To: cryogenics design team
Subject: kick-off, cryopump for coating chambers

Builders of coating chambers want clean high vacuum without oil. We will make them a cryopump, which holds gas on very cold surfaces, with its own cold head fed by our existing helium compressor. Plan on 300 a year. This is a premium product: reliability comes before price.

The pump stands on a gate valve with a 6 inch ASA flange: 279.4 mm outside, eight 22.2 mm holes on 241.3 mm. Some valves are flat; others carry their own AS568-266 ring. Both must seal. Nothing may project below the flange face. Keep the pump under 560 mm high and within the flange's circle, hoses aside. One fitter lifts it, so 18 kg at most.

It must pump air at 700 l/s or more, hold hydrogen too, and reach 1e-8 mbar. The operator must see at the pump, without power, that it is below 20 K before opening the gate. When a full pump warms up, the released gas must not raise the housing above 0.3 bar gauge. Provide one spare CF16 port.

The compressor supplies helium at 21.7 bar gauge and takes it back at 7.9 bar. Its relief valve opens at 27.6 bar. The hoses have size 8 self-sealing couplings (1-20 UNEF) and must come off with the gas still in. It also feeds 115 V through a bayonet plug, shell size 8.

Service comes after 8,000 running hours, and the wearing parts must be changed without opening the vacuum.

We are a small vacuum-equipment workshop. There is no money for press tools, and our lapping bench takes metal only.

**Design reasoning**

**Two temperatures, and the work to hold them**

Hydrogen needs surfaces below 20 K, but a surface that cold must not face the room. Through a 200 mm inlet, room-temperature walls radiate about 0.0314 m² × 450 W/m² = 14 W onto anything black. A single stage would have to lift all of that at 20 K. I therefore use two stages: one near 77 K carries a shield and an inlet baffle, and a smaller one behind them carries the coldest surfaces.

The cold head expands helium under two joined displacers, with bores of 38 and 18 mm and a 13 mm stroke. The first stage sweeps 880 mm² × 13 mm = 11.4 cm³ and the second 3.3 cm³. With 13.8 bar between supply and return and 2.4 cycles a second, the ideal work is 38 W and 11 W. After losses I estimate 10 W at 77 K and 2.3 W at 20 K, still to be tested.

The cylinders are 304L with 1 mm walls, because they link warm to cold. The first leaks about 2.4 W and the second 0.25 W. At 27.6 bar the larger carries 2.76 × 19.5 / 1 = 54 MPa, against a yield of about 170. Copper heat stations are vacuum brazed to them. Each has 24 mm of bare copper bore, 0.3 mm wider than the honed steel, so the hone runs out there and the cold gas sweeps the copper through a 0.25 mm gap round the displacer. Soft from the furnace, the first sleeve carries 2.76 × 20.6 / 2.85 = 20 MPa, against about 33.

The displacers are phenolic laminate, which conducts little heat and turns easily. The first holds bronze gauze. The second holds 80 g of lead shot, since at 15 K lead stores about 0.38 J/cm³K and zinc or steel under 0.1.

**Moving the displacers without a crank**

A crank is the obvious drive. But a 0.5 bar drop through the regenerators would load it with 1,134 mm² × 0.05 MPa = 57 N, or 0.37 N m at a 6.5 mm throw. The gas valve needs up to 0.5 N m as well, and the 12 W synchronous motor I can buy gives 0.7 N m at 72 rpm. A crank means a bigger motor and bearings that run dry in helium.

So gas moves the displacers. A phenolic cap, pinned to the first displacer with 2 mm of free play, slides on a 20 mm nose. The space above it connects through a 0.4 mm orifice to a surge chamber at middle pressure. Working gas below the cap alternates 6.9 bar above and below that, which gives 820 mm² × 0.69 MPa = 570 N either way. The orifice sets the speed, and a polyurethane bumper ends the upward travel.

The motor turns only the valve, a 19 mm disc on the lapped end of a hardened 420 stainless stem. Two notches admit supply gas to two ports; a quarter turn later a cross slot joins the ports to the central exhaust. About 20° of land between them keeps supply from blowing straight to return. One turn gives two cycles. Even with return pressure under the whole disc, the seating force is 283 mm² × 1.38 MPa = 390 N, and friction of 0.2 at a 6.3 mm radius takes 0.5 N m. We cannot lap plastics, so the disc is filled polyimide with its face skimmed last on the lathe.

The aluminium motor housing is filled with supply helium. Its 6 mm roof over a 68 mm room sees 0.75 × 2.76 × (34/6)² = 66 MPa, against about 275 for 6061-T6. Pressure on the 86 mm joint lifts with 16 kN, or 2 kN a bolt. Eight M6 bolts of class 10.9 at 14 N m hold nearly 12 kN each.

**Keeping the room's heat out and letting gas in**

A closed baffle plate would stop radiation and gas alike. I use a louver: a centre dome and six conical rings at 45°, 12.7 mm apart. Neighbours overlap by over 3 mm, so there is no straight sight along the axis through them, and gas passes through slots about 8 mm wide. They are nickel plated, because a black louver could take 14 W, more than the stage delivers. The shield is 1 mm copper, plated outside and black inside, and clears the shell by 4.5 mm.

Behind the louver, four nested cones and a cover cone sit on the second station. Air gases freeze on the copper. Charcoal on the faces turned away from the inlet takes hydrogen. Indium foil fills the screwed copper joints.

Without press tools, all these shapes are spun over turned formers, which asks for open shapes and bend radii of at least twice the sheet's thickness. Ribs and brackets are laser cut.

**A housing that stands on the valve**

The shell is 1.5 mm 304L sheet, rolled and seam welded, 203 mm outside and 237 mm long. Its elastic buckling pressure is near 20 bar. Flange, end plate and neck are turned with shoulders that set the parts square for TIG welding.

The inlet flange has its own groove from 209 mm for flat valves and a land inside it for grooved ones. The groove only just fits inside the bolt holes.

For the temperature I rejected an electrical sensor, which needs power. A copper bulb on the second station holds hydrogen, and a capillary leads through the neck to a dial gauge beside the valve drive. As hydrogen condenses, the pressure falls. The gauge's elbow is investment cast, then drilled and tapped. Motor, gauge, couplings, receptacle, relief valves and CF16 blank are bought.

**Order of assembly**

Cylinders, stations and bulb are brazed together and the bores honed in line. The neck, with the capillary inside, is lowered over them 8.5 mm off centre until the capillary has passed the first station's side slot. The warm flange, end plate, shell and inlet flange are welded on, then the gauge with its elbow, which is charged and pinched off. Shield, cones and louver go in through the inlet. Displacers go in from above, followed by the complete drive and its eight bolts. Couplings, relief valves and port blank come last.

**Check against the memo**

- Flange pattern: met, 279.4 mm, eight 22.25 mm holes on 241.3. Flat valves: met, with an AS568-267 ring squeezed 21%, which is fitted at installation. Grooved valves: not yet met; the AS568-266 ring's centre line runs only about 1.1 mm from the groove's lip. A 3/4 inch bolt leaves 1.6 mm of play each way, so the flange needs a centring feature, which isn't in the model yet.
- Nothing below the face: met; the lowest stud ends 5.7 mm above it.
- Height: met, 504 mm of 560. Within the flange's circle: met; the couplings reach 108 mm from the axis, the flange 139.7.
- Mass: met, about 15 kg of 18.
- Air speed: to be tested. The bore admits 314 cm² × 11.6 = 3,640 l/s, and an estimated capture of 0.22 gives 800.
- Hydrogen and 1e-8 mbar: to be tested.
- Reading below 20 K without power: met in principle, at about 0.9 bar absolute on the 7 bar dial; the scale is to be tested.
- Housing under 0.3 bar: the relief valve opens at 0.14 bar; its flow on a fast warm-up is to be tested.
- CF16 port, hose and plug interfaces: met (34 mm flange, 1-20 UNEF, shell size 8).
- 27.6 bar: met by calculation in cylinders, copper sleeves, roof and bolts; the ratings of the bought receptacle and couplings are to be confirmed.
- Hoses off with gas in: met only when the pump is warm. Removed cold, the head is cut off from the compressor's relief valve, and I estimate 28 to 39 bar as it warms. Without relief the first cylinder would see 76 MPa, under yield, but the limit would be exceeded. A caution label goes on the neck, but it can't hold the pressure down. The motor housing therefore has its own helium relief valve at the back, set to 25 bar. I specify it fully open at 27.5 bar, within the limit, and shut again no lower than 22.5, above the supply's 21.7. The helium it lets out has to be topped up. Unless the disc stops on supply, the warming gas must lift it to reach this valve. With both ports covered it can't: within the limit 14 mm² × 0.26 MPa lifts with 4 N, while 25 bar above the cross slot's 7.9 holds with 61 mm² × 1.71 MPa = 104 N. A check valve from ports to housing must be added before release; that the cylinders then stay within 27.6 bar is to be tested.
- 8,000 hours: to be tested. The dry PTFE rings slide 1,800 km in that time, and those on the cap, which also takes up the slack, 2,100 km. The valve disc slides 1,370 km under 390 N; its wear must be worked out against its 3 mm deep slots. Changing wearing parts without opening the vacuum: met, since displacers, seals and disc come out through the top.
- Cost: not costed. 300 a year: not shown until the hours per pump are worked out.

The lead is my trade-off. It is 0.5% of the pump's mass, has to be declared, and its exemption must be confirmed for each market.

design.py (build123d, millimetres) builds the pieces and their assembly, and ends with product, the parts list, where each made piece names the folder of its shop programs. Its other words: bodies: what moves as one, the first standing still; joins: how the copies of a body hold; joints: a tree, each at 0 in the pose drawn; after: joints that move first; holds_by: the pair that keeps a setting, or hand, or load; stops: copies that meet at the end of a range; springs: their two ends; order: each copy with the way it comes from, and how far; show: about six seconds of the product at work; slack: loose by nature, but captive; yearly: how many are made in a year; spec: the ratings, loads, sizes and flows of such a product; harnesses: wires and cables with their ends, holds and runs, cut to length. Part 1 of 2:

FILE: design.py
"""Two-stage pneumatic cryopump, 8 inch class, standing on its inlet flange."""
from math import cos, radians, sin, sqrt, tan

from build123d import *


# Vacuum housing
FLANGE_D, FLANGE_T, FLANGE_PCD, FLANGE_HOLE = 279.4, 12.7, 241.3, 22.25  # 6 inch ASA
INLET_GROOVE, INLET_GROOVE_W, INLET_GROOVE_H = 209, 4.15, 2.8  # for an AS568-267 O-ring; a grooved mate seals on the land inside it
EDGE_BREAK, GROOVE_BREAK = 0.4, 0.2  # chamfers on the flanges' open edges and on the lips of the inlet groove
SHELL_D, SHELL_T = 203, 1.5
PLATE_TOP, PLATE_T, PLATE_RIM = 249, 10, 4
NECK_D, NECK_BORE, NECK_TOP = 73, 69, 341
SHELL_Z, NECK_SPIGOT = 8, 71.5  # shoulders set shell and neck square for welding
WELD_LIP, WELD_GROOVE = 1.5, 2  # a groove leaves a lip as thin as the tube welded to it
PORT_Z, PORT_FACE, PORT_D, PORT_GAP = 305, 68, 19, 0.4
CF_D, CF_T, CF_PCD, CF_HOLE, CF_WALL, CF_KNIFE, CF_TIP, CF_FLOOR = 34, 7.5, 27, 4.4, 21.4, 18.3, 0.65, 1.2  # CF16
PIPE, PIPE_PITCH, PIPE_CORE = 13.16, 1.337, 11.8
PIPE_L, PIPE_DEPTH, PIPE_FLOOR, GAUGE_RING_T, RELIEF_RING_T, GAUGE_PASSAGE = 8, 10.5, 13, 3, 1, 5.5  # port of EN 837-1
RELIEF_Y, BOSS_D, BOSS_AF, BOSS_H, BOSS_HEX = 82, 15, 18, 22, 14
SHELL_BORE, PLATE_Z = SHELL_D - 2 * SHELL_T, PLATE_TOP - PLATE_T
SHELL_L, NECK_L = PLATE_TOP - PLATE_RIM - SHELL_Z, NECK_TOP - PLATE_Z

# Valve drive
WARM_W, WARM_D, WARM_T, WARM_SPIGOT = 97, 133, 12.7, 3
HEAD_D, BASE_Z, BASE_H, HOUSING_H = 110, 360, 44.5, 92.5
BOLT_PCD, BOLT_HOLE, BOLT_L = 98, 6.6, 150
FLAT_Y, FLAT_FROM, SPOT_D = 53.6, 21, 20
RETURN_Z, SUPPLY_Z, PLUG_Z, SOCKET_Z = 378.5, 438, 463, 485.5
SOCKET_W, SOCKET_PITCH, SOCKET_T, SOCKET_HOLE = 21, 15.1, 1.6, 10  # MIL-DTL-26482, shell size 8
STUB_THREAD, STUB_PITCH, STUB_IN, STUB_DEPTH, STUB_FLOOR, STUB_MOUTH, GAS_D = 14, 1.5, 15, 17.5, 21, 15.8, 6
STUB_COLLAR, STUB_COLLAR_H, STUB_TUBE, STUB_L, TAIL_AT = 18, 8, 12, 19, 11.5
PLUG_THREAD, PLUG_PITCH, PLUG_DEPTH, SOCKET_DEPTH, MOUNT_DEPTH = 6, 1, 13, 8, 10  # tapped holes
STUB_GLAND, TAIL_GLAND, PLUG_GLAND, SOCKET_GLAND = (15, 2.6), (22.8, 1.15), (8.6, 0.8), (14, 1.15)  # O-ring seats: diameter and depth
HELIUM_Z, HELIUM_SPOT, HELIUM_L, HELIUM_GLAND = 463, 22, 10, (17.8, 1.15)  # helium relief valve, G1/4, in the back of the motor housing
SPIGOT_D, SPIGOT_H, LEDGE_H, ROOM_D, ROOF_T = 86, 7, 18, 68, 6
SURGE_R, SURGE_W, SURGE_H, SURGE_LOW, SURGE_WEB = 28, 20, 30, 7, 45
MOTOR_D, MOTOR_L, MOTOR_PCD, PILOT_D, SHAFT_D, SHAFT_L = 60, 54, 48, 25, 8, 19
MOUNT_T, MOUNT_PCD, MOUNT_VENT_PCD, EARTH_LUG_T = 4, 77, 64, 0.8
STEM_D, STEM_H, STEM_FLANGE_D, STEM_FLANGE_T = 28, 36, 60, 7
STEM_NIP, RECESS_LEAD = 0.04, 1.7  # the stem's flange is thicker than its seat is deep, so the head bolts clamp it
NOSE_D, NOSE_L, NOSE_BORE, NOSE_BORE_TOP = 20, 25, 15, 13
VALVE_R, VALVE_PORT, EXHAUST_D = 6, 3, 4
ORIFICE_R, ORIFICE_SLOT, RESTRICTOR_D, RESTRICTOR_R, BLEED_R = 22.5, 1, 3, 18, 26
ORIFICE_D = 0.4  # at 72 rpm the valve shuts as the stroke ends, and the trapped gas cushions the displacers
DISC_D, DISC_H, DISC_FLOOR, SLOT_W, SLOT_H = 19, 24, 5, 4, 3
DRIVE_PIN, DRIVE_AT, DRIVE_SLOT_H, DRIVE_FLARE, SPRING_D, SPRING_WIRE = 2.5, 15.5, 8.5, 1, 7, 0.7
BUMPER_D, BUMPER_T, GALLERY_D, GALLERY_H = 32, 2, 49, 1.5
GLAND_W, GLAND_H = 2.65, 1.5  # groove for a cord of 2
STEM_SEAL, BASE_SEAL = 52, 80  # bores of the warm flange's O-rings
HOUSING_Z, STEM_Z = BASE_Z + BASE_H, BASE_Z - STEM_FLANGE_T
HEAD_TOP, MOTOR_Z, DISC_Z = HOUSING_Z + HOUSING_H, HOUSING_Z + LEDGE_H, STEM_Z + STEM_H
MOUNT_Z, SPRING_L = MOTOR_Z - MOUNT_T, MOTOR_Z - SHAFT_L - DISC_Z - DISC_FLOOR

# Cylinder and displacers
BORE_1, BORE_2, TUBE_1, TUBE_2, STROKE, SLACK = 38, 18, 40, 20, 13, 2
MOUTH_D, COLLAR_D, COLLAR_H = 42, 44, 3  # the warm flange rests on the cylinder's collar
LEAD_IN_D, LEAD_IN_L = 39.6, 3  # closes the piston rings at 15 degrees
STATION_1_Z, STATION_1_D, STATION_1_FLOOR, STATION_SOCKET = 160, 64, 10, 8
STATION_2_Z, STATION_2_D, STATION_T = 50, 39, 6
SLEEVE_L, RUN_OUT = 24, 0.3  # each bore ends in wider, bare copper: the hone runs out there, and the cold gas sweeps it
STATION_1_PCD, STATION_2_PCD, INDIUM_T = 57, 30, 0.2
BODY_1_L, HEAD_1_D, HEAD_1_L, BED_1_D, BED_1_L, PLUG_1_L = 122, 28, 20, 30, 88, 18
TANG_D, TANG_L, TANG_BORE, BED_2_D, BED_2_L, PLUG_2_L = 14, 12, 7, 14, 74, 12
CAP_PIN, CAP_PIN_AT, CAP_HOLE, LINK_PIN, LINK_PIN_AT, PIN_L = 4, 9, 6.5, 4, 6.5, 35
RING_T, RING_W, RING_GROOVE, EXPANDER_H = 1.3, 1.5, 3.15, 1.5
BACKING_T, GARTER_D, GARTER_BORE, GARTER_PLAY = 1, 1.5, 11, 0.2  # the third cold ring covers the slits of the other two
RING_SLIT, PLUG_1_HOLE, PLUG_2_HOLE, OUTLET_1_AT, OUTLET_2_AT = 0.4, 2.5, 1.5, 13, 9.5
PULLER, PULLER_PITCH, PULLER_L = 10, 1.5, 7  # thread for drawing the displacers out
SEAL_1_AT, SEAL_2_AT, CAP_SEAL_AT, NOSE_SEAL_AT = 115, 92, 29, 39.5
STATION_1_H, STATION_2_H = STATION_1_FLOOR + SLEEVE_L + STATION_SOCKET, STATION_T + SLEEVE_L + STATION_SOCKET
DISPLACER_1_Z, FLOOR_2_Z, COLLAR_Z = STATION_1_Z + STATION_1_FLOOR, STATION_2_Z + STATION_T, NECK_TOP + 2
DISPLACER_2_Z, CAP_Z = FLOOR_2_Z + 0.5, DISPLACER_1_Z + BODY_1_L
CYLINDER_1_Z, CYLINDER_2_Z = DISPLACER_1_Z + SLEEVE_L, FLOOR_2_Z + SLEEVE_L
CYLINDER_1_L, CYLINDER_2_L = STEM_Z - GALLERY_H - CYLINDER_1_Z, STATION_1_Z + STATION_SOCKET - CYLINDER_2_Z
BODY_2_L, CAP_L = DISPLACER_1_Z - DISPLACER_2_Z, STEM_Z - BUMPER_T - STROKE - SLACK - CAP_Z
CAP_HOLE_AT = CAP_PIN_AT - CAP_PIN / 2 - SLACK + CAP_HOLE / 2

# Cold surfaces
SHIELD_R, SHIELD_T, SHIELD_RIM_Z, SHIELD_CORNER, SHIELD_HOLE = 94.5, 1, 9, 12, 50
LOUVER_Z, LOUVER_PITCH, LOUVER_H, LOUVER_LIP, DOME_R, SHEET_T = 10, 12.7, 15, 1, 8, 0.8
RIB_T, RIB_FROM, RIB_TO = 1, 7.5, 21
POST_R, POST_D, POST_BORE, POST_Z, POST_L, POST_GROOVE, POST_GROOVE_W = 85.5, 7.5, 4.8, 12, 22, 0.5, 1.1
BRACKET_W, BRACKET_T, BRACKET_FOOT, BRACKET_LEG = 10, 1.5, 14.5, 18
HUB_R, HUB_L, HUB_TAPER, HUB_HOLE, CONE_SLOPE, CONE_BEND = 25, 28, 3, 42, 25, 2.5
CONE_RADII, COVER_R, COVER_FLAT, CHARCOAL_T = (52, 60, 68, 76), 46, 28, 2
SHIELD_Z, ARRAY_Z, BRACKET_Z = STATION_1_Z - INDIUM_T - SHIELD_T, STATION_2_Z - INDIUM_T, POST_Z + POST_L + INDIUM_T
COVER_Z, CONE_PITCH = ARRAY_Z - SHEET_T - INDIUM_T, SHEET_T / sin(radians(HUB_TAPER))
BRACKET_R = sqrt(SHIELD_R**2 - (BRACKET_W / 2) ** 2)

# Hydrogen vapour thermometer
GAUGE_X, DIAL_Z, GAUGE_D, BEZEL_D, GAUGE_BACK, DIAL_AT, POINTER_AT = 80, 373, 64, 69, 10, 12, 125
ELBOW_D, ELBOW_R, ELBOW_UP, ELBOW_IN, ELBOW_CROTCH, ELBOW_SOCKET, ELBOW_SOCKET_L = 18, 8, 21, 21, 3.5, 12, 5
ELBOW_BAND_D, ELBOW_BAND_H = 20, 8
FILL_D, FILL_WALL, FILL_AT, FILL_SEAT, FILL_RISE, FILL_BEND, FILL_R, FILL_LEGS = 3.2, 0.7, 4, 5, 35, 62, 8, (6, 31)
PINCH_D, PINCH_L, PINCH_SOCKET, PINCH_TAPER, PINCH_TIP = 5, 19, 6, 4, (7.4, 1.2)  # soft copper tube, cold welded shut at its tip
BULB_D, BULB_L, BULB_SEAT, CAPILLARY_D, CAPILLARY_WALL = 6, 22, 4.5, 1.6, 0.4
CAPILLARY_X, CAPILLARY_R, CAPILLARY_JOG, CAPILLARY_RISE, CAPILLARY_SLOT = 23.5, 6, 30, 62, 2.5
BULB_X, BULB_Z = STATION_2_PCD / 2, FLOOR_2_Z - BULB_SEAT
GAUGE_STUB_L, PORT_L = GAUGE_X - ELBOW_IN - NECK_BORE / 2 + 1.5, PORT_FACE - NECK_BORE / 2 + 1.5
CAPILLARY_Z, JOG = BULB_Z + BULB_L - 5, radians(CAPILLARY_JOG)
JOG_L = (CAPILLARY_X - BULB_X - 2 * CAPILLARY_R * (1 - cos(JOG))) / sin(JOG)
CAPILLARY_RUN = PORT_Z - CAPILLARY_R - CAPILLARY_Z - CAPILLARY_RISE - JOG_L * cos(JOG) - 2 * CAPILLARY_R * sin(JOG)
CAPILLARY_END = GAUGE_X - ELBOW_IN + ELBOW_SOCKET_L + 2 - CAPILLARY_X - CAPILLARY_R
CAPILLARY_PATH = [(CAPILLARY_RISE, CAPILLARY_JOG), (JOG_L, -CAPILLARY_JOG), (CAPILLARY_RUN, 90), (CAPILLARY_END, 0)]
FILL_PATH = [(FILL_LEGS[0], FILL_BEND), (FILL_LEGS[1], 0)]


def polar(r, angle):
    return r * cos(radians(angle)), r * sin(radians(angle))


def circle_of(pcd, count, start=0):
    return [polar(pcd / 2, start + 360 * k / count) for k in range(count)]


# Hole patterns
CENTRE, M3_CLEAR, M4_CLEAR = [(0, 0)], 3.4, 4.5
LOCK_WASHERS = {2.5: (2.6, 5.1, 0.6), 3: (3.1, 6.2, 0.8), 4: (4.1, 7.6, 0.9), 6: (6.1, 11.8, 1.6)}  # DIN 127 B: bore, outside, thickness
FLANGE_HOLES, CF_HOLES = circle_of(FLANGE_PCD, 8, 22.5), circle_of(CF_PCD, 6, 30)
BOLTS = [polar(BOLT_PCD / 2, corner + side) for corner in (45, 135, 225, 315) for side in (-15, 15)]
MOTOR_HOLES, MOUNT_HOLES, MOUNT_VENTS = circle_of(MOTOR_PCD, 4, 45), circle_of(MOUNT_PCD, 4, 45), circle_of(MOUNT_VENT_PCD, 4)
EARTH_HOLE = (0, MOUNT_PCD / 2)
SOCKET_HOLES = circle_of(SOCKET_PITCH * sqrt(2), 4, 45)
SHIELD_HOLES, ARRAY_HOLES, POSTS = circle_of(STATION_1_PCD, 6, 30), circle_of(STATION_2_PCD, 4, 45), circle_of(2 * POST_R, 4)
VALVE_PORTS, PLUG_1_HOLES, PLUG_2_HOLES = circle_of(2 * VALVE_R, 2), circle_of(21, 6, 30), circle_of(9, 6, 30)
OUTLETS = (30, 90, 150)  # cross holes lead the gas into the gap between displacer and station


def steps(z, *rows):
    """Corners (diameter, z) of a turned outline that starts at z. A row: diameter, z of its end, chamfer at its start, at its end."""
    corners = []
    for d, end, *chamfers in rows:
        first, last = chamfers or (0, 0)
        corners += [(d - 2 * first, z)] * bool(first) + [(d, z + abs(first)), (d, end - abs(last))] + [(d - 2 * last, end)] * bool(last)
        z = end
    return corners


def bush(d, bore, length):
    return {"outside": steps(0, (d, length)), "inside": steps(0, (bore, length))}


# Turned sections; a groove is (diameter of its floor, z of its middle, width)
KNIFE = [(CF_WALL, 0), (CF_WALL, CF_FLOOR), (CF_KNIFE, CF_TIP), (CF_KNIFE - 0.4, CF_FLOOR)]
INLET_FLANGE = {"outside": steps(0, (FLANGE_D, FLANGE_T, 0.5, 0.5)), "inside": steps(0, (SHELL_BORE, SHELL_Z, -0.5, 0), (SHELL_D + 0.4, FLANGE_T))}
END_PLATE = {"outside": steps(0, (SHELL_BORE - 0.4, PLATE_T - PLATE_RIM), (SHELL_D, PLATE_T, 0.5, 0.5)), "inside": steps(0, (NECK_SPIGOT + 0.1, PLATE_T))}
NECK = {"outside": steps(0, (NECK_SPIGOT, PLATE_T), (NECK_D, NECK_L)), "inside": steps(0, (NECK_BORE, NECK_L))}
PORT_NIPPLE = {"outside": steps(0, (CF_D, CF_T, 0.4, 0.4), (PORT_D - 0.1, PORT_L)), "inside": KNIFE + steps(CF_FLOOR, (PORT_D - 3, PORT_L))}
PORT_BLANK = {"outside": steps(0, (CF_D, CF_T, 0.4, 0.4)), "inside": KNIFE + steps(CF_FLOOR, (0, CF_T))}
RELIEF_BOSS = {"outside": steps(-PLATE_T, (BOSS_D - 3.1, 0), (BOSS_D, BOSS_H - BOSS_HEX), (BOSS_AF + 3, BOSS_H, 1.5, 1.5)), "inside": steps(-PLATE_T, (8, BOSS_H))}
WARM_FLANGE = {
    "outside": steps(NECK_TOP - BASE_Z - WARM_SPIGOT, (NECK_BORE - 0.1, NECK_TOP - BASE_Z), (NECK_D, -WARM_T, 0.8, 0), (WARM_D, 0, EDGE_BREAK, EDGE_BREAK)),
    "inside": steps(NECK_TOP - BASE_Z - WARM_SPIGOT, (NECK_BORE - 3, COLLAR_Z - BASE_Z), (MOUTH_D + 0.1, -STEM_FLANGE_T - GALLERY_H), (GALLERY_D, -STEM_FLANGE_T), (STEM_FLANGE_D, 0, 0, -0.5))}
BASE = {"outside": steps(0, (HEAD_D, BASE_H, 0.4, 0.4), (SPIGOT_D - 0.1, BASE_H + SPIGOT_H, 0, 0.5)), "inside": steps(0, (STEM_D, BASE_H + SPIGOT_H, -1, 0)),
        "grooves": [(SPIGOT_D - 2 * GLAND_H, BASE_H + SPIGOT_H / 2, GLAND_W)], "recesses": [(STEM_D + 2, RETURN_Z - BASE_Z, GAS_D + 1)]}
HOUSING = {"outside": steps(0, (HEAD_D, HOUSING_H, 0.4, 0.4)), "inside": steps(0, (SPIGOT_D, LEDGE_H, -0.8, 0), (ROOM_D, HOUSING_H - ROOF_T), (0, HOUSING_H))}
MOTOR_PLATE = bush(SPIGOT_D - 0.1, PILOT_D, MOUNT_T)
COUPLING_STUB = {"outside": steps(-STUB_IN, (STUB_THREAD, 0, 1, 0), (STUB_COLLAR, STUB_COLLAR_H, 0, 0.5), (STUB_TUBE - 0.1, STUB_L)), "inside": steps(-STUB_IN, (GAS_D, STUB_L)),
                 "grooves": [(STUB_THREAD - 2.1, -1.5, 3)]}
STEM_SEALS = [RETURN_Z - STEM_Z + side * 6.5 for side in (-1, 1)]
STEM = {"outside": steps(-NOSE_L, (NOSE_D, 0, 0.8, 0), (STEM_FLANGE_D - 0.08, STEM_FLANGE_T + STEM_NIP, 0.4, 0.4), (STEM_D - 0.08, STEM_H, 0, 0.5)),
        "inside": steps(-NOSE_L, (NOSE_BORE, NOSE_BORE_TOP), (0, STEM_H)),
        "grooves": [(STEM_D - 2 * GLAND_H, z, GLAND_W) for z in STEM_SEALS] + [(STEM_D - 5, RETURN_Z - STEM_Z, 6)]}
ORIFICE = {"outside": steps(-7, (5, 0, 0.5, 0), (7.5, 3, 0, 0.3)), "inside": steps(-7, (ORIFICE_D, -5.5), (2, 3)), "grooves": [(3.9, -0.8, 1.6)]}
DISC = {"outside": steps(0, (DISC_D, DISC_H, 0, 0.5)), "inside": steps(0, (0, DISC_FLOOR), (SHAFT_D + 0.1, DISC_H))}
CYLINDER_1 = {"outside": steps(0, (TUBE_1, COLLAR_Z - COLLAR_H - CYLINDER_1_Z), (COLLAR_D, COLLAR_Z - CYLINDER_1_Z, 1.5, 0), (MOUTH_D, CYLINDER_1_L)),
              "inside": steps(0, (BORE_1, CYLINDER_1_L - LEAD_IN_L)) + [(LEAD_IN_D, CYLINDER_1_L)]}
CYLINDER_2 = {"outside": steps(0, (TUBE_2, CYLINDER_2_L)), "inside": steps(0, (BORE_2, CYLINDER_2_L - 1)) + [(BORE_2 + 2 * RUN_OUT, CYLINDER_2_L)]}
STATION_1 = {"outside": steps(0, (STATION_1_D, STATION_T), (TUBE_1 + 4, STATION_1_H)),
             "inside": steps(0, (TUBE_2 + 0.1, STATION_SOCKET), (BORE_2 + RUN_OUT, STATION_1_FLOOR, 0, -1),
                             (BORE_1 + RUN_OUT, STATION_1_FLOOR + SLEEVE_L), (TUBE_1 + 0.1, STATION_1_H))}
STATION_2 = {"outside": steps(0, (STATION_2_D, STATION_T), (TUBE_2 + 3, STATION_2_H)),
             "inside": steps(0, (0, STATION_T), (BORE_2 + RUN_OUT, STATION_T + SLEEVE_L), (TUBE_2 + 0.1, STATION_2_H))}
PISTON_D, PISTON_ROOT = BORE_1 - 0.2, BORE_1 - 2 * (RING_T + EXPANDER_H)
DISPLACER_1 = {"outside": steps(0, (PISTON_D, BODY_1_L, 0.5, 0), (HEAD_1_D - 0.2, BODY_1_L + HEAD_1_L, 0, 0.5)),
               "inside": steps(0, (BED_1_D, PLUG_1_L + BED_1_L), (BED_1_D - 6, PLUG_1_L + BED_1_L + 2), (PULLER - PULLER_PITCH, BODY_1_L + HEAD_1_L)),
               "grooves": [(PISTON_ROOT, SEAL_1_AT, RING_GROOVE)]}
PLUG_1 = {"outside": steps(0, (BED_1_D - 0.1, PLUG_1_L)), "inside": steps(0, (TANG_D, TANG_L + 0.5), (TANG_BORE, PLUG_1_L - 1.5), (BED_1_D - 4, PLUG_1_L)),
          "grooves": [(TANG_D + 4, OUTLET_1_AT, 3)]}
DISPLACER_2 = {"outside": steps(0, (BORE_2 - 0.2, BODY_2_L - 0.5, 0.5, 0), (TANG_D - 0.2, BODY_2_L + TANG_L, 0, 0.5)),
               "inside": steps(0, (BED_2_D, PLUG_2_L + BED_2_L), (TANG_BORE, BODY_2_L + TANG_L - 1.3)) + [(TANG_BORE + 1.5, BODY_2_L + TANG_L)],
               "grooves": [(BORE_2 - 2 * (RING_T + BACKING_T + GARTER_D + GARTER_PLAY), SEAL_2_AT, RING_GROOVE)]}
PLUG_2 = {**bush(BED_2_D - 0.1, 0, PLUG_2_L), "grooves": [(BED_2_D / 2, OUTLET_2_AT, 2)]}
SLACK_CAP = {"outside": steps(0, (PISTON_D, CAP_L, 0.5, 0.5)), "inside": steps(0, (HEAD_1_D, HEAD_1_L + 0.5), (NOSE_D + 0.2, CAP_L)),
             "grooves": [(PISTON_ROOT, CAP_SEAL_AT, RING_GROOVE)], "recesses": [(NOSE_D + 2 * (RING_T + EXPANDER_H), NOSE_SEAL_AT, RING_GROOVE)]}
PISTON_RING, SECOND_RING = bush(BORE_1, BORE_1 - 2 * RING_T, RING_W), bush(BORE_2, BORE_2 - 2 * RING_T, RING_W)
BACKING_RING = bush(BORE_2 - 2 * RING_T, BORE_2 - 2 * (RING_T + BACKING_T), 2 * RING_W)
NOSE_RING, POST = bush(NOSE_D + 2 * RING_T, NOSE_D, RING_W), bush(POST_D, POST_BORE, POST_L)
GAUGE_STUB = {"outside": steps(-GAUGE_STUB_L, (ELBOW_D - 0.1, 0, 0, 0.8), (ELBOW_SOCKET - 0.1, ELBOW_SOCKET_L - 0.5)),
              "inside": steps(-GAUGE_STUB_L, (14, -3), (CAPILLARY_D + 0.1, ELBOW_SOCKET_L - 0.5))}
BULB = {"outside": steps(0, (BULB_D, BULB_L, 0, 0.5)), "inside": steps(0, (BULB_D - 1.8, BULB_L - 4), (CAPILLARY_D + 0.1, BULB_L))}

UP, DOWN = (Align.CENTER, Align.CENTER, Align.MIN), (Align.CENTER, Align.CENTER, Align.MAX)


# Features that several pieces share
def turned(outside, inside, grooves=(), recesses=()):
    with BuildPart() as piece:
        with BuildSketch(Plane.XZ):
            Polygon(*[(d / 2, z) for d, z in outside + inside[::-1]], align=None)
            for cuts, side in ((grooves, Align.MIN), (recesses, Align.MAX)):
                for d, z, width in cuts:
                    with Locations((d / 2, z)):
                        Rectangle(d / 2, width, align=(side, Align.CENTER), mode=Mode.SUBTRACT)
        revolve(axis=Axis.Z)
    return piece.part


def holes(plane, places, d, depth):
    """Holes into the piece in hand, from a plane that looks out of it."""
    with Locations(*[plane.location * Pos(*place) for place in places]):
        Cylinder(d / 2, depth, align=DOWN, mode=Mode.SUBTRACT)


def level(z):
    return Plane.XY.offset(z)


def front(y, z):
    return Plane((0, -y, z), (1, 0, 0), (0, -1, 0))


def back(y, z):
    return Plane((0, y, z), z_dir=(0, 1, 0))


def side(x, z):
    return Plane((x, 0, z), z_dir=(x, 0, 0))


def ring_groove(bore, width, top, depth):
    add(Pos(0, 0, top - depth) * turned(**bush(bore + 2 * width, bore, depth)), mode=Mode.SUBTRACT)


def hexagon(af, z, height):
    with BuildPart() as nut:
        with BuildSketch(level(z)):
            RegularPolygon(af / 2, 6, major_radius=False)
        extrude(amount=height)
        add(turned(steps(z, (1.16 * af, z + height, 0.085 * af, 0.085 * af)), steps(z, (0, z + height))), mode=Mode.INTERSECT)
    return nut.part


def mandrel(corners, radius):
    with BuildLine() as line:
        FilletPolyline(*corners, radius=radius)
    return line.wire()


def spun(line, t):
    """Sheet of thickness t on the outside of a mandrel."""
    with BuildPart() as piece:
        with BuildSketch(Plane.XZ):
            make_face(line.offset_2d(t, side=Side.RIGHT).edges())
        revolve(axis=Axis.Z)
    return piece.part


def tube_path(path, radius):
    """Starts along z and bends toward -x; a row of path is (straight, angle of the bend after it)."""
    with BuildLine() as line:
        at, way = Vector(), Vector(0, 0, 1)
        for straight, angle in path:
            at = Line(at, at + way * straight) @ 1
            if angle:
                chord = way.rotate(Axis.Y, -angle / 2) * 2 * radius * sin(radians(abs(angle) / 2))
                at, way = TangentArc(at, at + chord, tangent=way) @ 1, way.rotate(Axis.Y, -angle)
    return line.wire()


def bent_tube(d, wall, path, radius):
    with BuildPart() as tube:
        with BuildSketch():
            Circle(d / 2)
            Circle(d / 2 - wall, mode=Mode.SUBTRACT)
        sweep(path=tube_path(path, radius))
    return tube.part


def outlets(z, d):
    with Locations(*[Rot(0, 0, angle) * Location((0, 0, z), (0, 90, 0)) for angle in OUTLETS]):
        Cylinder(d / 2, BORE_1, mode=Mode.SUBTRACT)


def helium_port(z):
    for d, deep in (STUB_GLAND, (STUB_THREAD, STUB_DEPTH), (STUB_THREAD - STUB_PITCH, STUB_FLOOR)):
        holes(front(FLAT_Y, z), CENTRE, d, deep)
    with Locations(front(FLAT_Y, z)):  # leads the O-ring in
        Cone(0, STUB_MOUTH / 2, STUB_MOUTH / 2 / tan(radians(30)), align=DOWN, mode=Mode.SUBTRACT)


def pipe_port(plane):
    for d, deep in ((PIPE, PIPE_DEPTH), (PIPE_CORE, PIPE_FLOOR)):
        holes(plane, CENTRE, d, deep)


# Vacuum housing
def make_inlet_flange():
    with BuildPart() as flange:
        add(turned(**INLET_FLANGE))
        ring_groove(INLET_GROOVE, INLET_GROOVE_W, INLET_GROOVE_H, INLET_GROOVE_H)
        chamfer(flange.edges(Select.LAST).group_by(Axis.Z)[0], GROOVE_BREAK)
        holes(level(FLANGE_T), FLANGE_HOLES, FLANGE_HOLE, FLANGE_T)
        chamfer(flange.edges(Select.LAST).filter_by(GeomType.CIRCLE), EDGE_BREAK)
    return flange.part


def make_shell():
    return turned(**bush(SHELL_D, SHELL_BORE, SHELL_L))


PLATE_GROOVES = (NECK_SPIGOT + 2 * WELD_LIP, SHELL_BORE - 2 * (WELD_LIP + WELD_GROOVE))


def make_end_plate():
    with BuildPart() as plate:
        add(turned(**END_PLATE))
        for bore in PLATE_GROOVES:
            ring_groove(bore, WELD_GROOVE, WELD_LIP, WELD_LIP)
        holes(level(PLATE_T), [(0, RELIEF_Y)], BOSS_D - 3, PLATE_T)
    return plate.part


def make_neck():
    with BuildPart() as neck:
        add(turned(**NECK))
        holes(side(NECK_D / 2, PORT_Z - PLATE_Z), CENTRE, PORT_D, 6)
        holes(side(-NECK_D / 2, PORT_Z - PLATE_Z), CENTRE, ELBOW_D, 6)
    return neck.part


def make_port_nipple():
    with BuildPart() as nipple:
        add(turned(**PORT_NIPPLE))
        holes(level(CF_T), CF_HOLES, 4, CF_T)
    return nipple.part


def make_relief_boss():
    with BuildPart() as boss:
        with BuildSketch(level(-PLATE_T)):
            RegularPolygon(BOSS_AF / 2, 6, major_radius=False)
        extrude(amount=PLATE_T + BOSS_H)
        add(turned(**RELIEF_BOSS), mode=Mode.INTERSECT)
        pipe_port(level(BOSS_H))
    return boss.part


# Cylinder and displacers
WARM_GROOVES = [(MOUTH_D + 2 * WELD_LIP, WELD_GROOVE, -STEM_FLANGE_T - GALLERY_H, WELD_LIP),
                (STEM_SEAL - 1.2, GLAND_W, -STEM_FLANGE_T, GLAND_H), (BASE_SEAL - 1.2, GLAND_W, 0, GLAND_H)]


def make_warm_flange():
    with BuildPart() as flange:
        Box(WARM_W, WARM_W, WARM_T, align=DOWN)
        chamfer(flange.edges().filter_by(Plane.XY), EDGE_BREAK)
        Cylinder(NECK_D / 2, BASE_Z - NECK_TOP + WARM_SPIGOT, align=DOWN)
        add(turned(**WARM_FLANGE), mode=Mode.INTERSECT)
        for groove in WARM_GROOVES:
            ring_groove(*groove)
        holes(level(0), BOLTS, 6, WARM_T)
    return flange.part


def make_first_cylinder():
    return turned(**CYLINDER_1)


def make_second_cylinder():
    return turned(**CYLINDER_2)


def make_first_station():
    with BuildPart() as station:
        add(turned(**STATION_1))
        holes(level(STATION_T), SHIELD_HOLES, 3, STATION_T)
        with BuildSketch():  # the capillary goes in from the side
            SlotCenterPoint((-STATION_1_D / 2, 0), (-CAPILLARY_X, 0), CAPILLARY_SLOT)
        extrude(amount=STATION_T, mode=Mode.SUBTRACT)
    return station.part


def make_second_station():
    with BuildPart() as station:
        add(turned(**STATION_2))
        holes(level(STATION_T), ARRAY_HOLES, 3, STATION_T)
        holes(level(STATION_T), [(-BULB_X, 0)], BULB_D + 0.1, BULB_SEAT)
    return station.part


def make_first_displacer():
    with BuildPart() as displacer:
        add(turned(**DISPLACER_1))
        holes(level(BODY_1_L + HEAD_1_L), CENTRE, PULLER, PULLER_L)
        holes(side(BORE_1 / 2, LINK_PIN_AT), CENTRE, LINK_PIN - 0.02, BORE_1)
        holes(side(BORE_1 / 2, BODY_1_L + CAP_PIN_AT), CENTRE, CAP_PIN, BORE_1)
        outlets(OUTLET_1_AT, PLUG_1_HOLE)
    return displacer.part


def make_first_plug():
    with BuildPart() as plug:
        add(turned(**PLUG_1))
        holes(level(PLUG_1_L), PLUG_1_HOLES, PLUG_1_HOLE, PLUG_1_L - OUTLET_1_AT)
        holes(side(BED_1_D / 2, LINK_PIN_AT), CENTRE, LINK_PIN + 0.1, BED_1_D)
    return plug.part


def make_second_displacer():
    with BuildPart() as displacer:
        add(turned(**DISPLACER_2))
        holes(side(TANG_D / 2, BODY_2_L + LINK_PIN_AT), CENTRE, LINK_PIN + 0.2, TANG_D)  # it floats on the pin
        outlets(OUTLET_2_AT, PLUG_2_HOLE)
    return displacer.part


def make_second_plug():
    with BuildPart() as plug:
        add(turned(**PLUG_2))
        holes(level(PLUG_2_L), PLUG_2_HOLES, PLUG_2_HOLE, PLUG_2_L - OUTLET_2_AT)
    return plug.part


def make_slack_cap():
    with BuildPart() as cap:
        add(turned(**SLACK_CAP))
        holes(side(BORE_1 / 2, CAP_HOLE_AT), CENTRE, CAP_HOLE, BORE_1)  # the pin's play in it is the slack
    return cap.part


def make_seal_ring(section):
    with BuildPart() as ring:
        add(turned(**section))
        Box(BORE_1, RING_SLIT, RING_GROOVE, align=(Align.MIN, Align.CENTER, Align.MIN), mode=Mode.SUBTRACT)
    return ring.part


# Valve drive
def make_valve_stem():
    with BuildPart() as stem:
        add(turned(**STEM))
        holes(level(STEM_H), VALVE_PORTS, VALVE_PORT, STEM_H - NOSE_BORE_TOP)
        holes(level(STEM_H), CENTRE, EXHAUST_D, DISC_Z - RETURN_Z)
        holes(front(STEM_D / 2, RETURN_Z - STEM_Z), CENTRE, EXHAUST_D, STEM_D)
        holes(level(STEM_H), [(0, -ORIFICE_R)], 5, STEM_H)
        holes(side(STEM_FLANGE_D / 2, STEM_FLANGE_T / 2), CENTRE, RESTRICTOR_D, STEM_FLANGE_D / 2)
        holes(level(STEM_H), [(BLEED_R, 0)], 2, STEM_H - STEM_FLANGE_T / 2)
    return stem.part


def make_orifice():
    with BuildPart() as orifice:
        add(turned(**ORIFICE))
        with Locations(orifice.faces().sort_by(Axis.Z)[-1].center()):
            Box(10, ORIFICE_SLOT, ORIFICE_SLOT, align=DOWN, mode=Mode.SUBTRACT)
    return orifice.part


def make_bumper():
    return turned(**bush(BUMPER_D, NOSE_D, BUMPER_T))


def make_valve_disc():
    with BuildPart() as disc:
        add(turned(**DISC))  # no machine here laps polyimide: its face is skimmed last, at 0.02 a turn
        with BuildSketch():
            SlotCenterToCenter(2 * VALVE_R, SLOT_W)  # joins both ports to the exhaust
            with PolarLocations(2 * VALVE_R, 2, 90):
                SlotCenterToCenter(2 * VALVE_R, SLOT_W)  # inlet notches
        extrude(amount=SLOT_H, mode=Mode.SUBTRACT)
        with Locations((0, 0, DISC_H)):
            Box(DISC_D, DRIVE_PIN + 0.1, DRIVE_SLOT_H, align=DOWN, mode=Mode.SUBTRACT)
        with BuildSketch(Plane.YZ):  # the flared mouth finds the drive pin
            with Locations((0, DISC_H)):
                RegularPolygon((DRIVE_PIN + 0.1) / 2 + DRIVE_FLARE, 4)
        extrude(amount=DISC_D / 2, both=True, mode=Mode.SUBTRACT)
    return disc.part


def make_disc_spring():
    return turned(**bush(SPRING_D, SPRING_D - 2 * SPRING_WIRE, SPRING_L))


def make_motor_base():
    with BuildPart() as base:
        add(turned(**BASE))
        ring_groove(2 * SURGE_R - SURGE_W, SURGE_W, SURGE_LOW, SURGE_LOW)
        with BuildSketch():  # surge chamber; a web is left for the return passage
            with BuildLine(mode=Mode.PRIVATE) as middle:
                CenterArc((0, 0), SURGE_R, SURGE_WEB - 90, 360 - 2 * SURGE_WEB)
            SlotArc(middle.wire(), SURGE_W)
        extrude(amount=SURGE_H, mode=Mode.SUBTRACT)
        holes(level(BASE_H), BOLTS, BOLT_HOLE, BASE_H)
        holes(front(HEAD_D / 2, RETURN_Z - BASE_Z), CENTRE, SPOT_D, HEAD_D / 2 - FLAT_Y)
        helium_port(RETURN_Z - BASE_Z)
        holes(front(FLAT_Y, RETURN_Z - BASE_Z), CENTRE, GAS_D, FLAT_Y)
        (d, z, width), = BASE["recesses"]
        with Locations((0, 0, z + width / 2)):  # leads the stem's upper O-ring out of the recess
            Cone(d / 2, STEM_D / 2, RECESS_LEAD, align=UP, mode=Mode.SUBTRACT)
    return base.part


def make_motor_housing():
    wall = FLAT_Y - ROOM_D / 2 + 2
    with BuildPart() as housing:
        add(turned(**HOUSING))
        with BuildSketch(front(FLAT_Y, FLAT_FROM)):
            Rectangle(HEAD_D, HOUSING_H, align=(Align.CENTER, Align.MIN))
        extrude(amount=HEAD_D / 2 - FLAT_Y, mode=Mode.SUBTRACT)
        holes(level(HOUSING_H), BOLTS, BOLT_HOLE, HOUSING_H)
        holes(level(LEDGE_H + MOUNT_DEPTH), MOUNT_HOLES + [EARTH_HOLE], 4, MOUNT_DEPTH)
        helium_port(SUPPLY_Z - HOUSING_Z)
        for d, deep in (PLUG_GLAND, (PLUG_THREAD, PLUG_DEPTH), (PLUG_THREAD - PLUG_PITCH, wall)):
            holes(front(FLAT_Y, PLUG_Z - HOUSING_Z), CENTRE, d, deep)
        for d, deep in (SOCKET_GLAND, (SOCKET_HOLE, wall)):
            holes(front(FLAT_Y, SOCKET_Z - HOUSING_Z), CENTRE, d, deep)
        holes(front(FLAT_Y, SOCKET_Z - HOUSING_Z), SOCKET_HOLES, 2.5, SOCKET_DEPTH)
        holes(back(HEAD_D / 2, HELIUM_Z - HOUSING_Z), CENTRE, HELIUM_SPOT, HEAD_D / 2 - FLAT_Y)
        pipe_port(back(FLAT_Y, HELIUM_Z - HOUSING_Z))
        for d, deep in (HELIUM_GLAND, (GAS_D, wall)):
            holes(back(FLAT_Y, HELIUM_Z - HOUSING_Z), CENTRE, d, deep)
    return housing.part


def make_motor_plate():
    with BuildPart() as plate:
        add(turned(**MOTOR_PLATE))
        holes(level(MOUNT_T), MOTOR_HOLES + MOUNT_HOLES + [EARTH_HOLE], M4_CLEAR, MOUNT_T)
        holes(level(MOUNT_T), MOUNT_VENTS, GAS_D, MOUNT_T)
    return plate.part


def make_coupling_stub():
    return turned(**COUPLING_STUB)


# Cold surfaces
def skirt(r, z, rim):
    return [(r, z), (rim, z + (rim - r) * tan(radians(CONE_SLOPE)))]


HUB_MOUTH = HUB_R + HUB_L * tan(radians(HUB_TAPER))
SHIELD_LINE = mandrel([(SHIELD_HOLE / 2, 0), (SHIELD_R, 0), (SHIELD_R, SHIELD_Z - SHIELD_RIM_Z)], SHIELD_CORNER)
COVER_LINE = mandrel([(0, 0), *skirt(COVER_FLAT, 0, COVER_R)], CONE_BEND)
CONE_LINES = [mandrel([(HUB_HOLE / 2 if k else 0, 0), (HUB_R, 0), *skirt(HUB_MOUTH, HUB_L, rim)], CONE_BEND) for k, rim in enumerate(CONE_RADII)]
BLADE = LOUVER_LIP + LOUVER_H
RING_LINES = [mandrel([(k * LOUVER_PITCH + r, z) for r, z in ((0, 0), (LOUVER_LIP, 0), (BLADE, LOUVER_H))], 2 * SHEET_T) for k in range(1, 7)]
DOME_LINE = mandrel([(-BLADE, LOUVER_H), (0, -LOUVER_LIP), (BLADE, LOUVER_H)], DOME_R).trim(0.5, 1)


def make_shield():
    with BuildPart() as shield:
        add(spun(SHIELD_LINE, SHIELD_T))
        holes(level(0), SHIELD_HOLES, M3_CLEAR, SHIELD_T)
    return shield.part


def make_bracket():
    with BuildPart() as bracket:
        with BuildSketch(Plane.XZ):
            inside = mandrel([(-BRACKET_FOOT, BRACKET_T), (-BRACKET_T, BRACKET_T), (-BRACKET_T, BRACKET_LEG)], BRACKET_T)
            make_face(inside.offset_2d(BRACKET_T, side=Side.RIGHT).edges())
        extrude(amount=BRACKET_W / 2, both=True)
        holes(level(BRACKET_T), [(POST_R - BRACKET_R, 0)], 4.1, BRACKET_T)
    return bracket.part


def make_louver_ring(number):
    with BuildPart() as ring:
        add(spun(RING_LINES[number - 1], SHEET_T))
        if number == len(RING_LINES):
            holes(level(LOUVER_H), POSTS, POST_D + 0.1, LOUVER_H)
    return ring.part


def make_louver_dome():
    return spun(DOME_LINE, SHEET_T)


def make_louver_rib():
    with BuildPart() as rib:
        with BuildSketch():
            with Locations((RIB_T, RIB_FROM)):
                Rectangle(POST_R - POST_D / 2 + POST_GROOVE - RIB_T, RIB_TO - RIB_FROM, align=Align.MIN)
            with Locations(*[Location((BLADE + k * LOUVER_PITCH, LOUVER_H), 45) * Pos(0.25, -SHEET_T / 2) for k in range(len(RING_LINES))]):
                Rectangle(2 * LOUVER_H, RIB_T, align=(Align.MAX, Align.CENTER), mode=Mode.SUBTRACT)  # slots for dome and rings
        extrude(amount=RIB_T)
    return rib.part


def make_louver_post():
    with BuildPart() as post:
        add(turned(**POST))
        with Locations((-POST_D / 2, 0)):
            Box(2 * POST_GROOVE, POST_GROOVE_W, POST_L, align=UP, mode=Mode.SUBTRACT)  # takes the rib's end
    return post.part


def make_cone(number):
    with BuildPart() as cone:
        add(spun(CONE_LINES[number - 1], SHEET_T))
        if number == 1:
            holes(level(0), ARRAY_HOLES, M3_CLEAR, SHEET_T)
    return cone.part


def make_cover_cone():
    with BuildPart() as cone:
        add(spun(COVER_LINE, SHEET_T))
        holes(level(0), ARRAY_HOLES, M3_CLEAR, SHEET_T)
    return cone.part


# Thermometer
def make_gauge_stub():
    return turned(**GAUGE_STUB)


def elbow_casting(stock=0):
    r, up, inward = ELBOW_D / 2, ELBOW_UP + stock, ELBOW_IN + stock
    with BuildPart() as elbow:
        with BuildSketch() as outline:
            Polygon((-r, -r), (inward, -r), (inward, r), (r, r), (r, up), (-r, up), align=None)
            fillet(outline.vertices().sort_by_distance((-r, -r))[0], r)
            fillet(outline.vertices().sort_by_distance((r, r))[0], ELBOW_CROTCH)
        extrude(amount=r, both=True)
        ends = elbow.faces().sort_by(Axis.X)[-1].edges() + elbow.faces().sort_by(Axis.Y)[-1].edges()
        fillet(elbow.edges().filter_by(Plane.XY) - ends, ELBOW_R)
        band = ELBOW_UP - ELBOW_BAND_H
        add(Rot(-90, 0, 0) * turned(steps(band, (ELBOW_BAND_D, up, 1.5, 0)), steps(band, (0, up))))
    return elbow.part


def make_elbow():
    with BuildPart() as elbow:
        add(elbow_casting())
        top = Plane((0, ELBOW_UP, 0), z_dir=(0, 1, 0))
        pipe_port(top)
        holes(top, CENTRE, GAUGE_PASSAGE, ELBOW_UP + 3)
        for d, deep in ((ELBOW_SOCKET, ELBOW_SOCKET_L), (5, ELBOW_IN)):
            holes(side(ELBOW_IN, 0), CENTRE, d, deep)
        for d, deep in ((FILL_D + 0.1, FILL_SEAT), (2, ELBOW_D / 2)):
            holes(level(ELBOW_D / 2), [(FILL_AT, 0)], d, deep)
    return elbow.part


def make_fill_tube():
    return bent_tube(FILL_D, FILL_WALL, FILL_PATH, FILL_R)


def make_pinch_cap():
    with BuildPart() as cap:
        with BuildSketch(level(PINCH_L - PINCH_TAPER)):
            Circle(PINCH_D / 2)
        with BuildSketch(level(PINCH_L)):
            Ellipse(PINCH_TIP[0] / 2, PINCH_TIP[1] / 2)
        loft()
        add(turned(**bush(PINCH_D, FILL_D + 0.1, PINCH_L - PINCH_TAPER)))
    return cap.part


def make_capillary():
    return bent_tube(CAPILLARY_D, CAPILLARY_WALL, CAPILLARY_PATH, CAPILLARY_R)


def make_bulb():
    return turned(**BULB)


# Bought parts
def make_cap_screw(d, length):
    head, key = {2.5: (4.5, 2), 3: (5.5, 2.5), 4: (7, 3)}[d]
    with BuildPart() as screw:
        add(turned(steps(-length, (d, 0, 0.12 * d, 0), (head, d, 0, 0.1 * d)), steps(-length, (0, d))))
        with BuildSketch(level(d)):
            RegularPolygon(key / 2, 6, major_radius=False)
        extrude(amount=-0.55 * d, mode=Mode.SUBTRACT)
    return screw.part


def make_button_screw(d, length):
    with BuildPart() as screw:
        with BuildSketch(Plane.XZ):
            with BuildLine():
                rest = Polyline((0.4 * d, 0.55 * d), (0, 0.55 * d), (0, -length), (0.38 * d, -length), (d / 2, 0.12 * d - length), (d / 2, 0), (0.95 * d, 0), (0.95 * d, 0.1 * d))
                RadiusArc(rest @ 0, rest @ 1, 1.2 * d)
            make_face()
        revolve(axis=Axis.Z)
        with BuildSketch(level(0.55 * d)):
            RegularPolygon(1.25, 6, major_radius=False)
        extrude(amount=-1.3, mode=Mode.SUBTRACT)
    return screw.part


def make_hex_screw(d, length, af, head):
    with BuildPart() as screw:
        add(turned(steps(-length, (d, 0, 0.6, 0)), steps(-length, (0, 0))))
        add(hexagon(af, 0, head))
    return screw.part


def make_nut():
    with BuildPart() as nut:
        add(hexagon(7, 0, 3.2))
        Hole(2)
    return nut.part


def make_lock_washer(size):
    bore, d, t = LOCK_WASHERS[size]
    with BuildPart() as washer:
        add(turned(**bush(d, bore, t)))
        with Locations(Location((d / 2, 0, t / 2), (30, 0, 0))):
            Box(d / 2 + 1, 0.4, 4 * t, mode=Mode.SUBTRACT)
    return washer.part


def make_spring_pin(d, length):
    return turned(**bush(d, d - 1, length))


def make_dowel(d, length):
    return turned(steps(0, (d, length, 0.1 * d, 0.1 * d)), steps(0, (0, length)))


def make_o_ring(bore, cord):
    with BuildPart() as ring:
        Torus((bore + cord) / 2, cord / 2)
    return ring.part


def make_port_blank():
    with BuildPart() as blank:
        add(turned(**PORT_BLANK))
        holes(level(CF_T), CF_HOLES, CF_HOLE, CF_T)
    return blank.part


def make_copper_gasket():
    with BuildPart() as gasket:
        add(Pos(0, 0, -1) * turned(**bush(CF_WALL - 0.2, 16.2, 2)))
        for turn in (0, 180):  # the knife edges' bite
            add(Rot(turn, 0, 0) * Pos(0, 0, PORT_GAP / 2) * turned(**PORT_BLANK), mode=Mode.SUBTRACT)
    return gasket.part


def make_indium(d, bore, places):
    with BuildPart() as foil:
        add(turned(**bush(d, bore, INDIUM_T)))
        holes(level(INDIUM_T), places, M3_CLEAR, INDIUM_T)
    return foil.part


def make_gauze_stack():
    with BuildPart() as stack:
        Cylinder(BED_1_D / 2 + 0.05, BED_1_L, align=UP)
        holes(level(BED_1_L), CENTRE + PLUG_1_HOLES + PLUG_2_HOLES, 2.5, BED_1_L)
    return stack.part


def make_lead_shot():
    return turned(steps(0, (BED_2_D, BED_2_L)), steps(0, (BED_2_D - 4, 1), (3, BED_2_L)))


def make_charcoal(r, z, rim):
    with BuildPart() as layer:
        with BuildSketch(Plane.XZ):
            inner, outer = skirt(r, z, r + 4)[1], skirt(r, z, rim - 1)[1]
            Polygon(inner, outer, (outer[0], outer[1] + CHARCOAL_T), (inner[0], inner[1] + CHARCOAL_T), align=None)
        revolve(axis=Axis.Z)
    return layer.part

def make_motor():
    with BuildPart() as motor:
        add(turned(steps(-2, (PILOT_D - 0.05, 0), (MOTOR_D, MOTOR_L, 1, 2)), steps(-2, (SHAFT_D + 0.1, 20), (0, MOTOR_L))))
        holes(level(8), MOTOR_HOLES, 4, 8)
    return motor.part


def make_motor_shaft():
    with BuildPart() as shaft:
        Cylinder(SHAFT_D / 2, 2 * SHAFT_L)
        holes(side(SHAFT_D / 2, -DRIVE_AT), CENTRE, DRIVE_PIN, SHAFT_D)
    return shaft.part


SOCKET_PINS, SOCKET_CUPS = circle_of(4.6, 4, 45), 7


def make_receptacle():
    with BuildPart() as socket:
        with BuildSketch():
            RectangleRounded(SOCKET_W, SOCKET_W, 2.5)
        extrude(amount=SOCKET_T)
        add(turned(steps(-4, (SOCKET_HOLE - 0.1, 0), (14, 5), (12, 15, 0, 0.3)), steps(-4, (0, 6), (10, 15))))
        holes(level(SOCKET_T), SOCKET_HOLES, 2.9, SOCKET_T)
        with Locations(*[Pos(x, y, -SOCKET_CUPS) for x, y in SOCKET_PINS]):
            Cylinder(0.5, SOCKET_CUPS + 13, align=UP)
        with Locations(*[Rot(0, 0, angle) * Location((6, 0, 11.5), (0, 90, 0)) for angle in (90, 210, 330)]):
            Cylinder(0.9, 1.8)  # bayonet pins
    return socket.part


TAIL_L, TAIL_THREAD, TAIL_SOCKET, COUPLING_IN = 16.5, 19, 8, 7.5
COUPLING_THREAD, COUPLING_PITCH, COUPLING_L, COUPLING_NOSE = 25.4, 1.27, 26, 4  # size 8 self-sealing coupling, 1-20 UNEF


def make_coupling_tail():
    with BuildPart() as tail:
        add(turned(steps(0, (22, 3, 2.9, 0), (25, TAIL_L)), steps(0, (0, TAIL_L))))
        add(hexagon(25.4, 3, 6.5))
        for d, deep in (TAIL_GLAND, (TAIL_THREAD, TAIL_SOCKET), (8, TAIL_L)):
            holes(level(TAIL_L), CENTRE, d, deep)
        holes(level(STUB_L - TAIL_AT), CENTRE, STUB_TUBE, STUB_L - TAIL_AT)
    return tail.part


def make_coupling_body():
    with BuildPart() as body:
        add(turned(steps(-COUPLING_IN, (TAIL_THREAD, 0), (COUPLING_THREAD, COUPLING_L - COUPLING_NOSE, 0, 0.5), (24, COUPLING_L, 0, 0.5)),
                   steps(-COUPLING_IN, (0, COUPLING_L))))
        add(hexagon(27, 0, 5.5))
        for d, deep in ((15, 15), (9, COUPLING_L + COUPLING_IN)):
            holes(level(COUPLING_L), CENTRE, d, deep)
        holes(level(8), CENTRE, 13, 7)
        ring_groove(17.5, 2, COUPLING_L, 2.5)
    return body.part


def make_poppet(d, length):
    with BuildPart() as poppet:
        Cylinder(d / 2, 3, align=DOWN)
        with BuildSketch():  # guide vanes
            Rectangle(d, 1.2)
            Rectangle(1.2, d)
            Circle(d / 2, mode=Mode.INTERSECT)
        extrude(amount=-length)
    return poppet.part


def make_relief_valve():
    with BuildPart() as valve:
        nose = RELIEF_RING_T - PIPE_FLOOR
        add(turned(steps(nose, (11.3, -PIPE_L), (PIPE, 8.5, 0.8, 0), (16.5, 15, 1, 0)), steps(nose, (0, 15))))
        add(hexagon(19, 15, 18))
        for d, deep in ((12, 19), (7, 33 - nose)):
            holes(level(33), CENTRE, d, deep)
    return valve.part


def make_helium_relief_valve():
    with BuildPart() as valve:  # drawn shut
        add(turned(steps(-HELIUM_L, (PIPE, 0, 0.8, 0), (21, 2), (15, 36, 0, 0.5)), steps(-HELIUM_L, (GAS_D, 1), (0, 24), (9, 36))))
        add(hexagon(19, 2, 8))
    return valve.part


GAUGE_DROP = DIAL_Z - PORT_Z - ELBOW_UP


def make_gauge_stem():
    with BuildPart() as stem:
        with Locations(Location((0, -GAUGE_DROP, 0), (-90, 0, 0))):
            face = GAUGE_RING_T - PIPE_FLOOR
            add(turned(steps(face - 2, (5, face), (9.5, -PIPE_L), (PIPE, 5, 0.8, 0)), steps(face - 2, (3, 5))))
        with Locations((0, 5 - GAUGE_DROP, 0)):
            Box(14, GAUGE_D / 2, 14, align=(Align.CENTER, Align.MIN, Align.CENTER))
        Cylinder(GAUGE_D / 2, GAUGE_D, mode=Mode.SUBTRACT)
    return stem.part


def make_gauge_case():
    with BuildPart() as case:
        add(turned(steps(-GAUGE_BACK, (GAUGE_D, DIAL_AT + 3)), steps(-GAUGE_BACK, (0, DIAL_AT), (GAUGE_D - 2, DIAL_AT + 3))))
        fillet(case.edges().sort_by(Axis.Z)[0], 2.5)
    return case.part


def make_gauge_window():
    with BuildPart() as window:
        add(turned(steps(-4.5, (BEZEL_D, 5.5)), steps(-4.5, (GAUGE_D, 3), (GAUGE_D - 2, 4), (0, 5.5))))
        fillet(window.edges().sort_by(Axis.Z)[-1], 2.5)
        holes(level(0.5), circle_of(BEZEL_D + 0.4, 72), 1.4, 5)  # grip ribs
    return window.part


def make_gauge_dial():
    with BuildPart() as dial:
        Cylinder(GAUGE_D / 2 - 1.1, 0.5, align=UP)
        with BuildSketch():
            for count, length, width in ((51, 2, 0.3), (11, 4, 0.7)):
                with PolarLocations(26 - length / 2, count, -45, 270, endpoint=True):
                    Rectangle(length, width)
            with GridLocations(12, 1, 2, 1), Locations((0, -15)):
                Circle(1.6)
        extrude(amount=0.5, mode=Mode.SUBTRACT)
    return dial.part


def make_gauge_pointer():
    with BuildPart() as pointer:
        with BuildSketch(level(0.7)):
            Polygon((-1.3, -12), (1.3, -12), (0.3, 25), (-0.3, 25), align=None)
        extrude(amount=0.5)
        Cylinder(2.8, 1.5, align=UP)
    return pointer.part


def make_label():
    with BuildPart() as label:
        with BuildSketch(Plane.XZ):
            with Locations((NECK_D / 2, 0)):
                Rectangle(0.15, 74, align=Align.MIN)
        revolve(axis=Axis.Z, revolution_arc=100)
    return label.part


def at(z, turn=0):
    return Location((0, 0, z), (0, 0, turn))


def on_flat(z, out=0, turn=0):
    return front(FLAT_Y + out, z).location * Rot(0, 0, turn)


def ring_pair(z):
    """Two slit rings share a groove, their slits half a turn apart."""
    return [at(z - RING_W), at(z, 180)]


def below(places, z):
    return [Location((x, y, z), (180, 0, 0)) for x, y in places]


def on_washer(size):
    return at(LOCK_WASHERS[size][2])


def across(z, length):
    return Location((-length / 2, 0, z), (0, 90, 0))


FLIP, QUARTERS = Rot(180, 0, 0), (0, 90, 180, 270)
PORT = Location((PORT_FACE, 0, PORT_Z), (0, 90, 0))
GAUGE = Plane((-GAUGE_X, 0, DIAL_Z), (0, -1, 0), (-1, 0, 0)).location
FILL = Pos(FILL_AT - GAUGE_X, 0, 0) * front(ELBOW_D / 2 - FILL_SEAT, PORT_Z).location * Rot(0, 0, 180 + FILL_RISE)
PINCH = FILL * Location(tube_path(FILL_PATH, FILL_R) @ 1, (0, -FILL_BEND, 0)) * at(-PINCH_SOCKET)
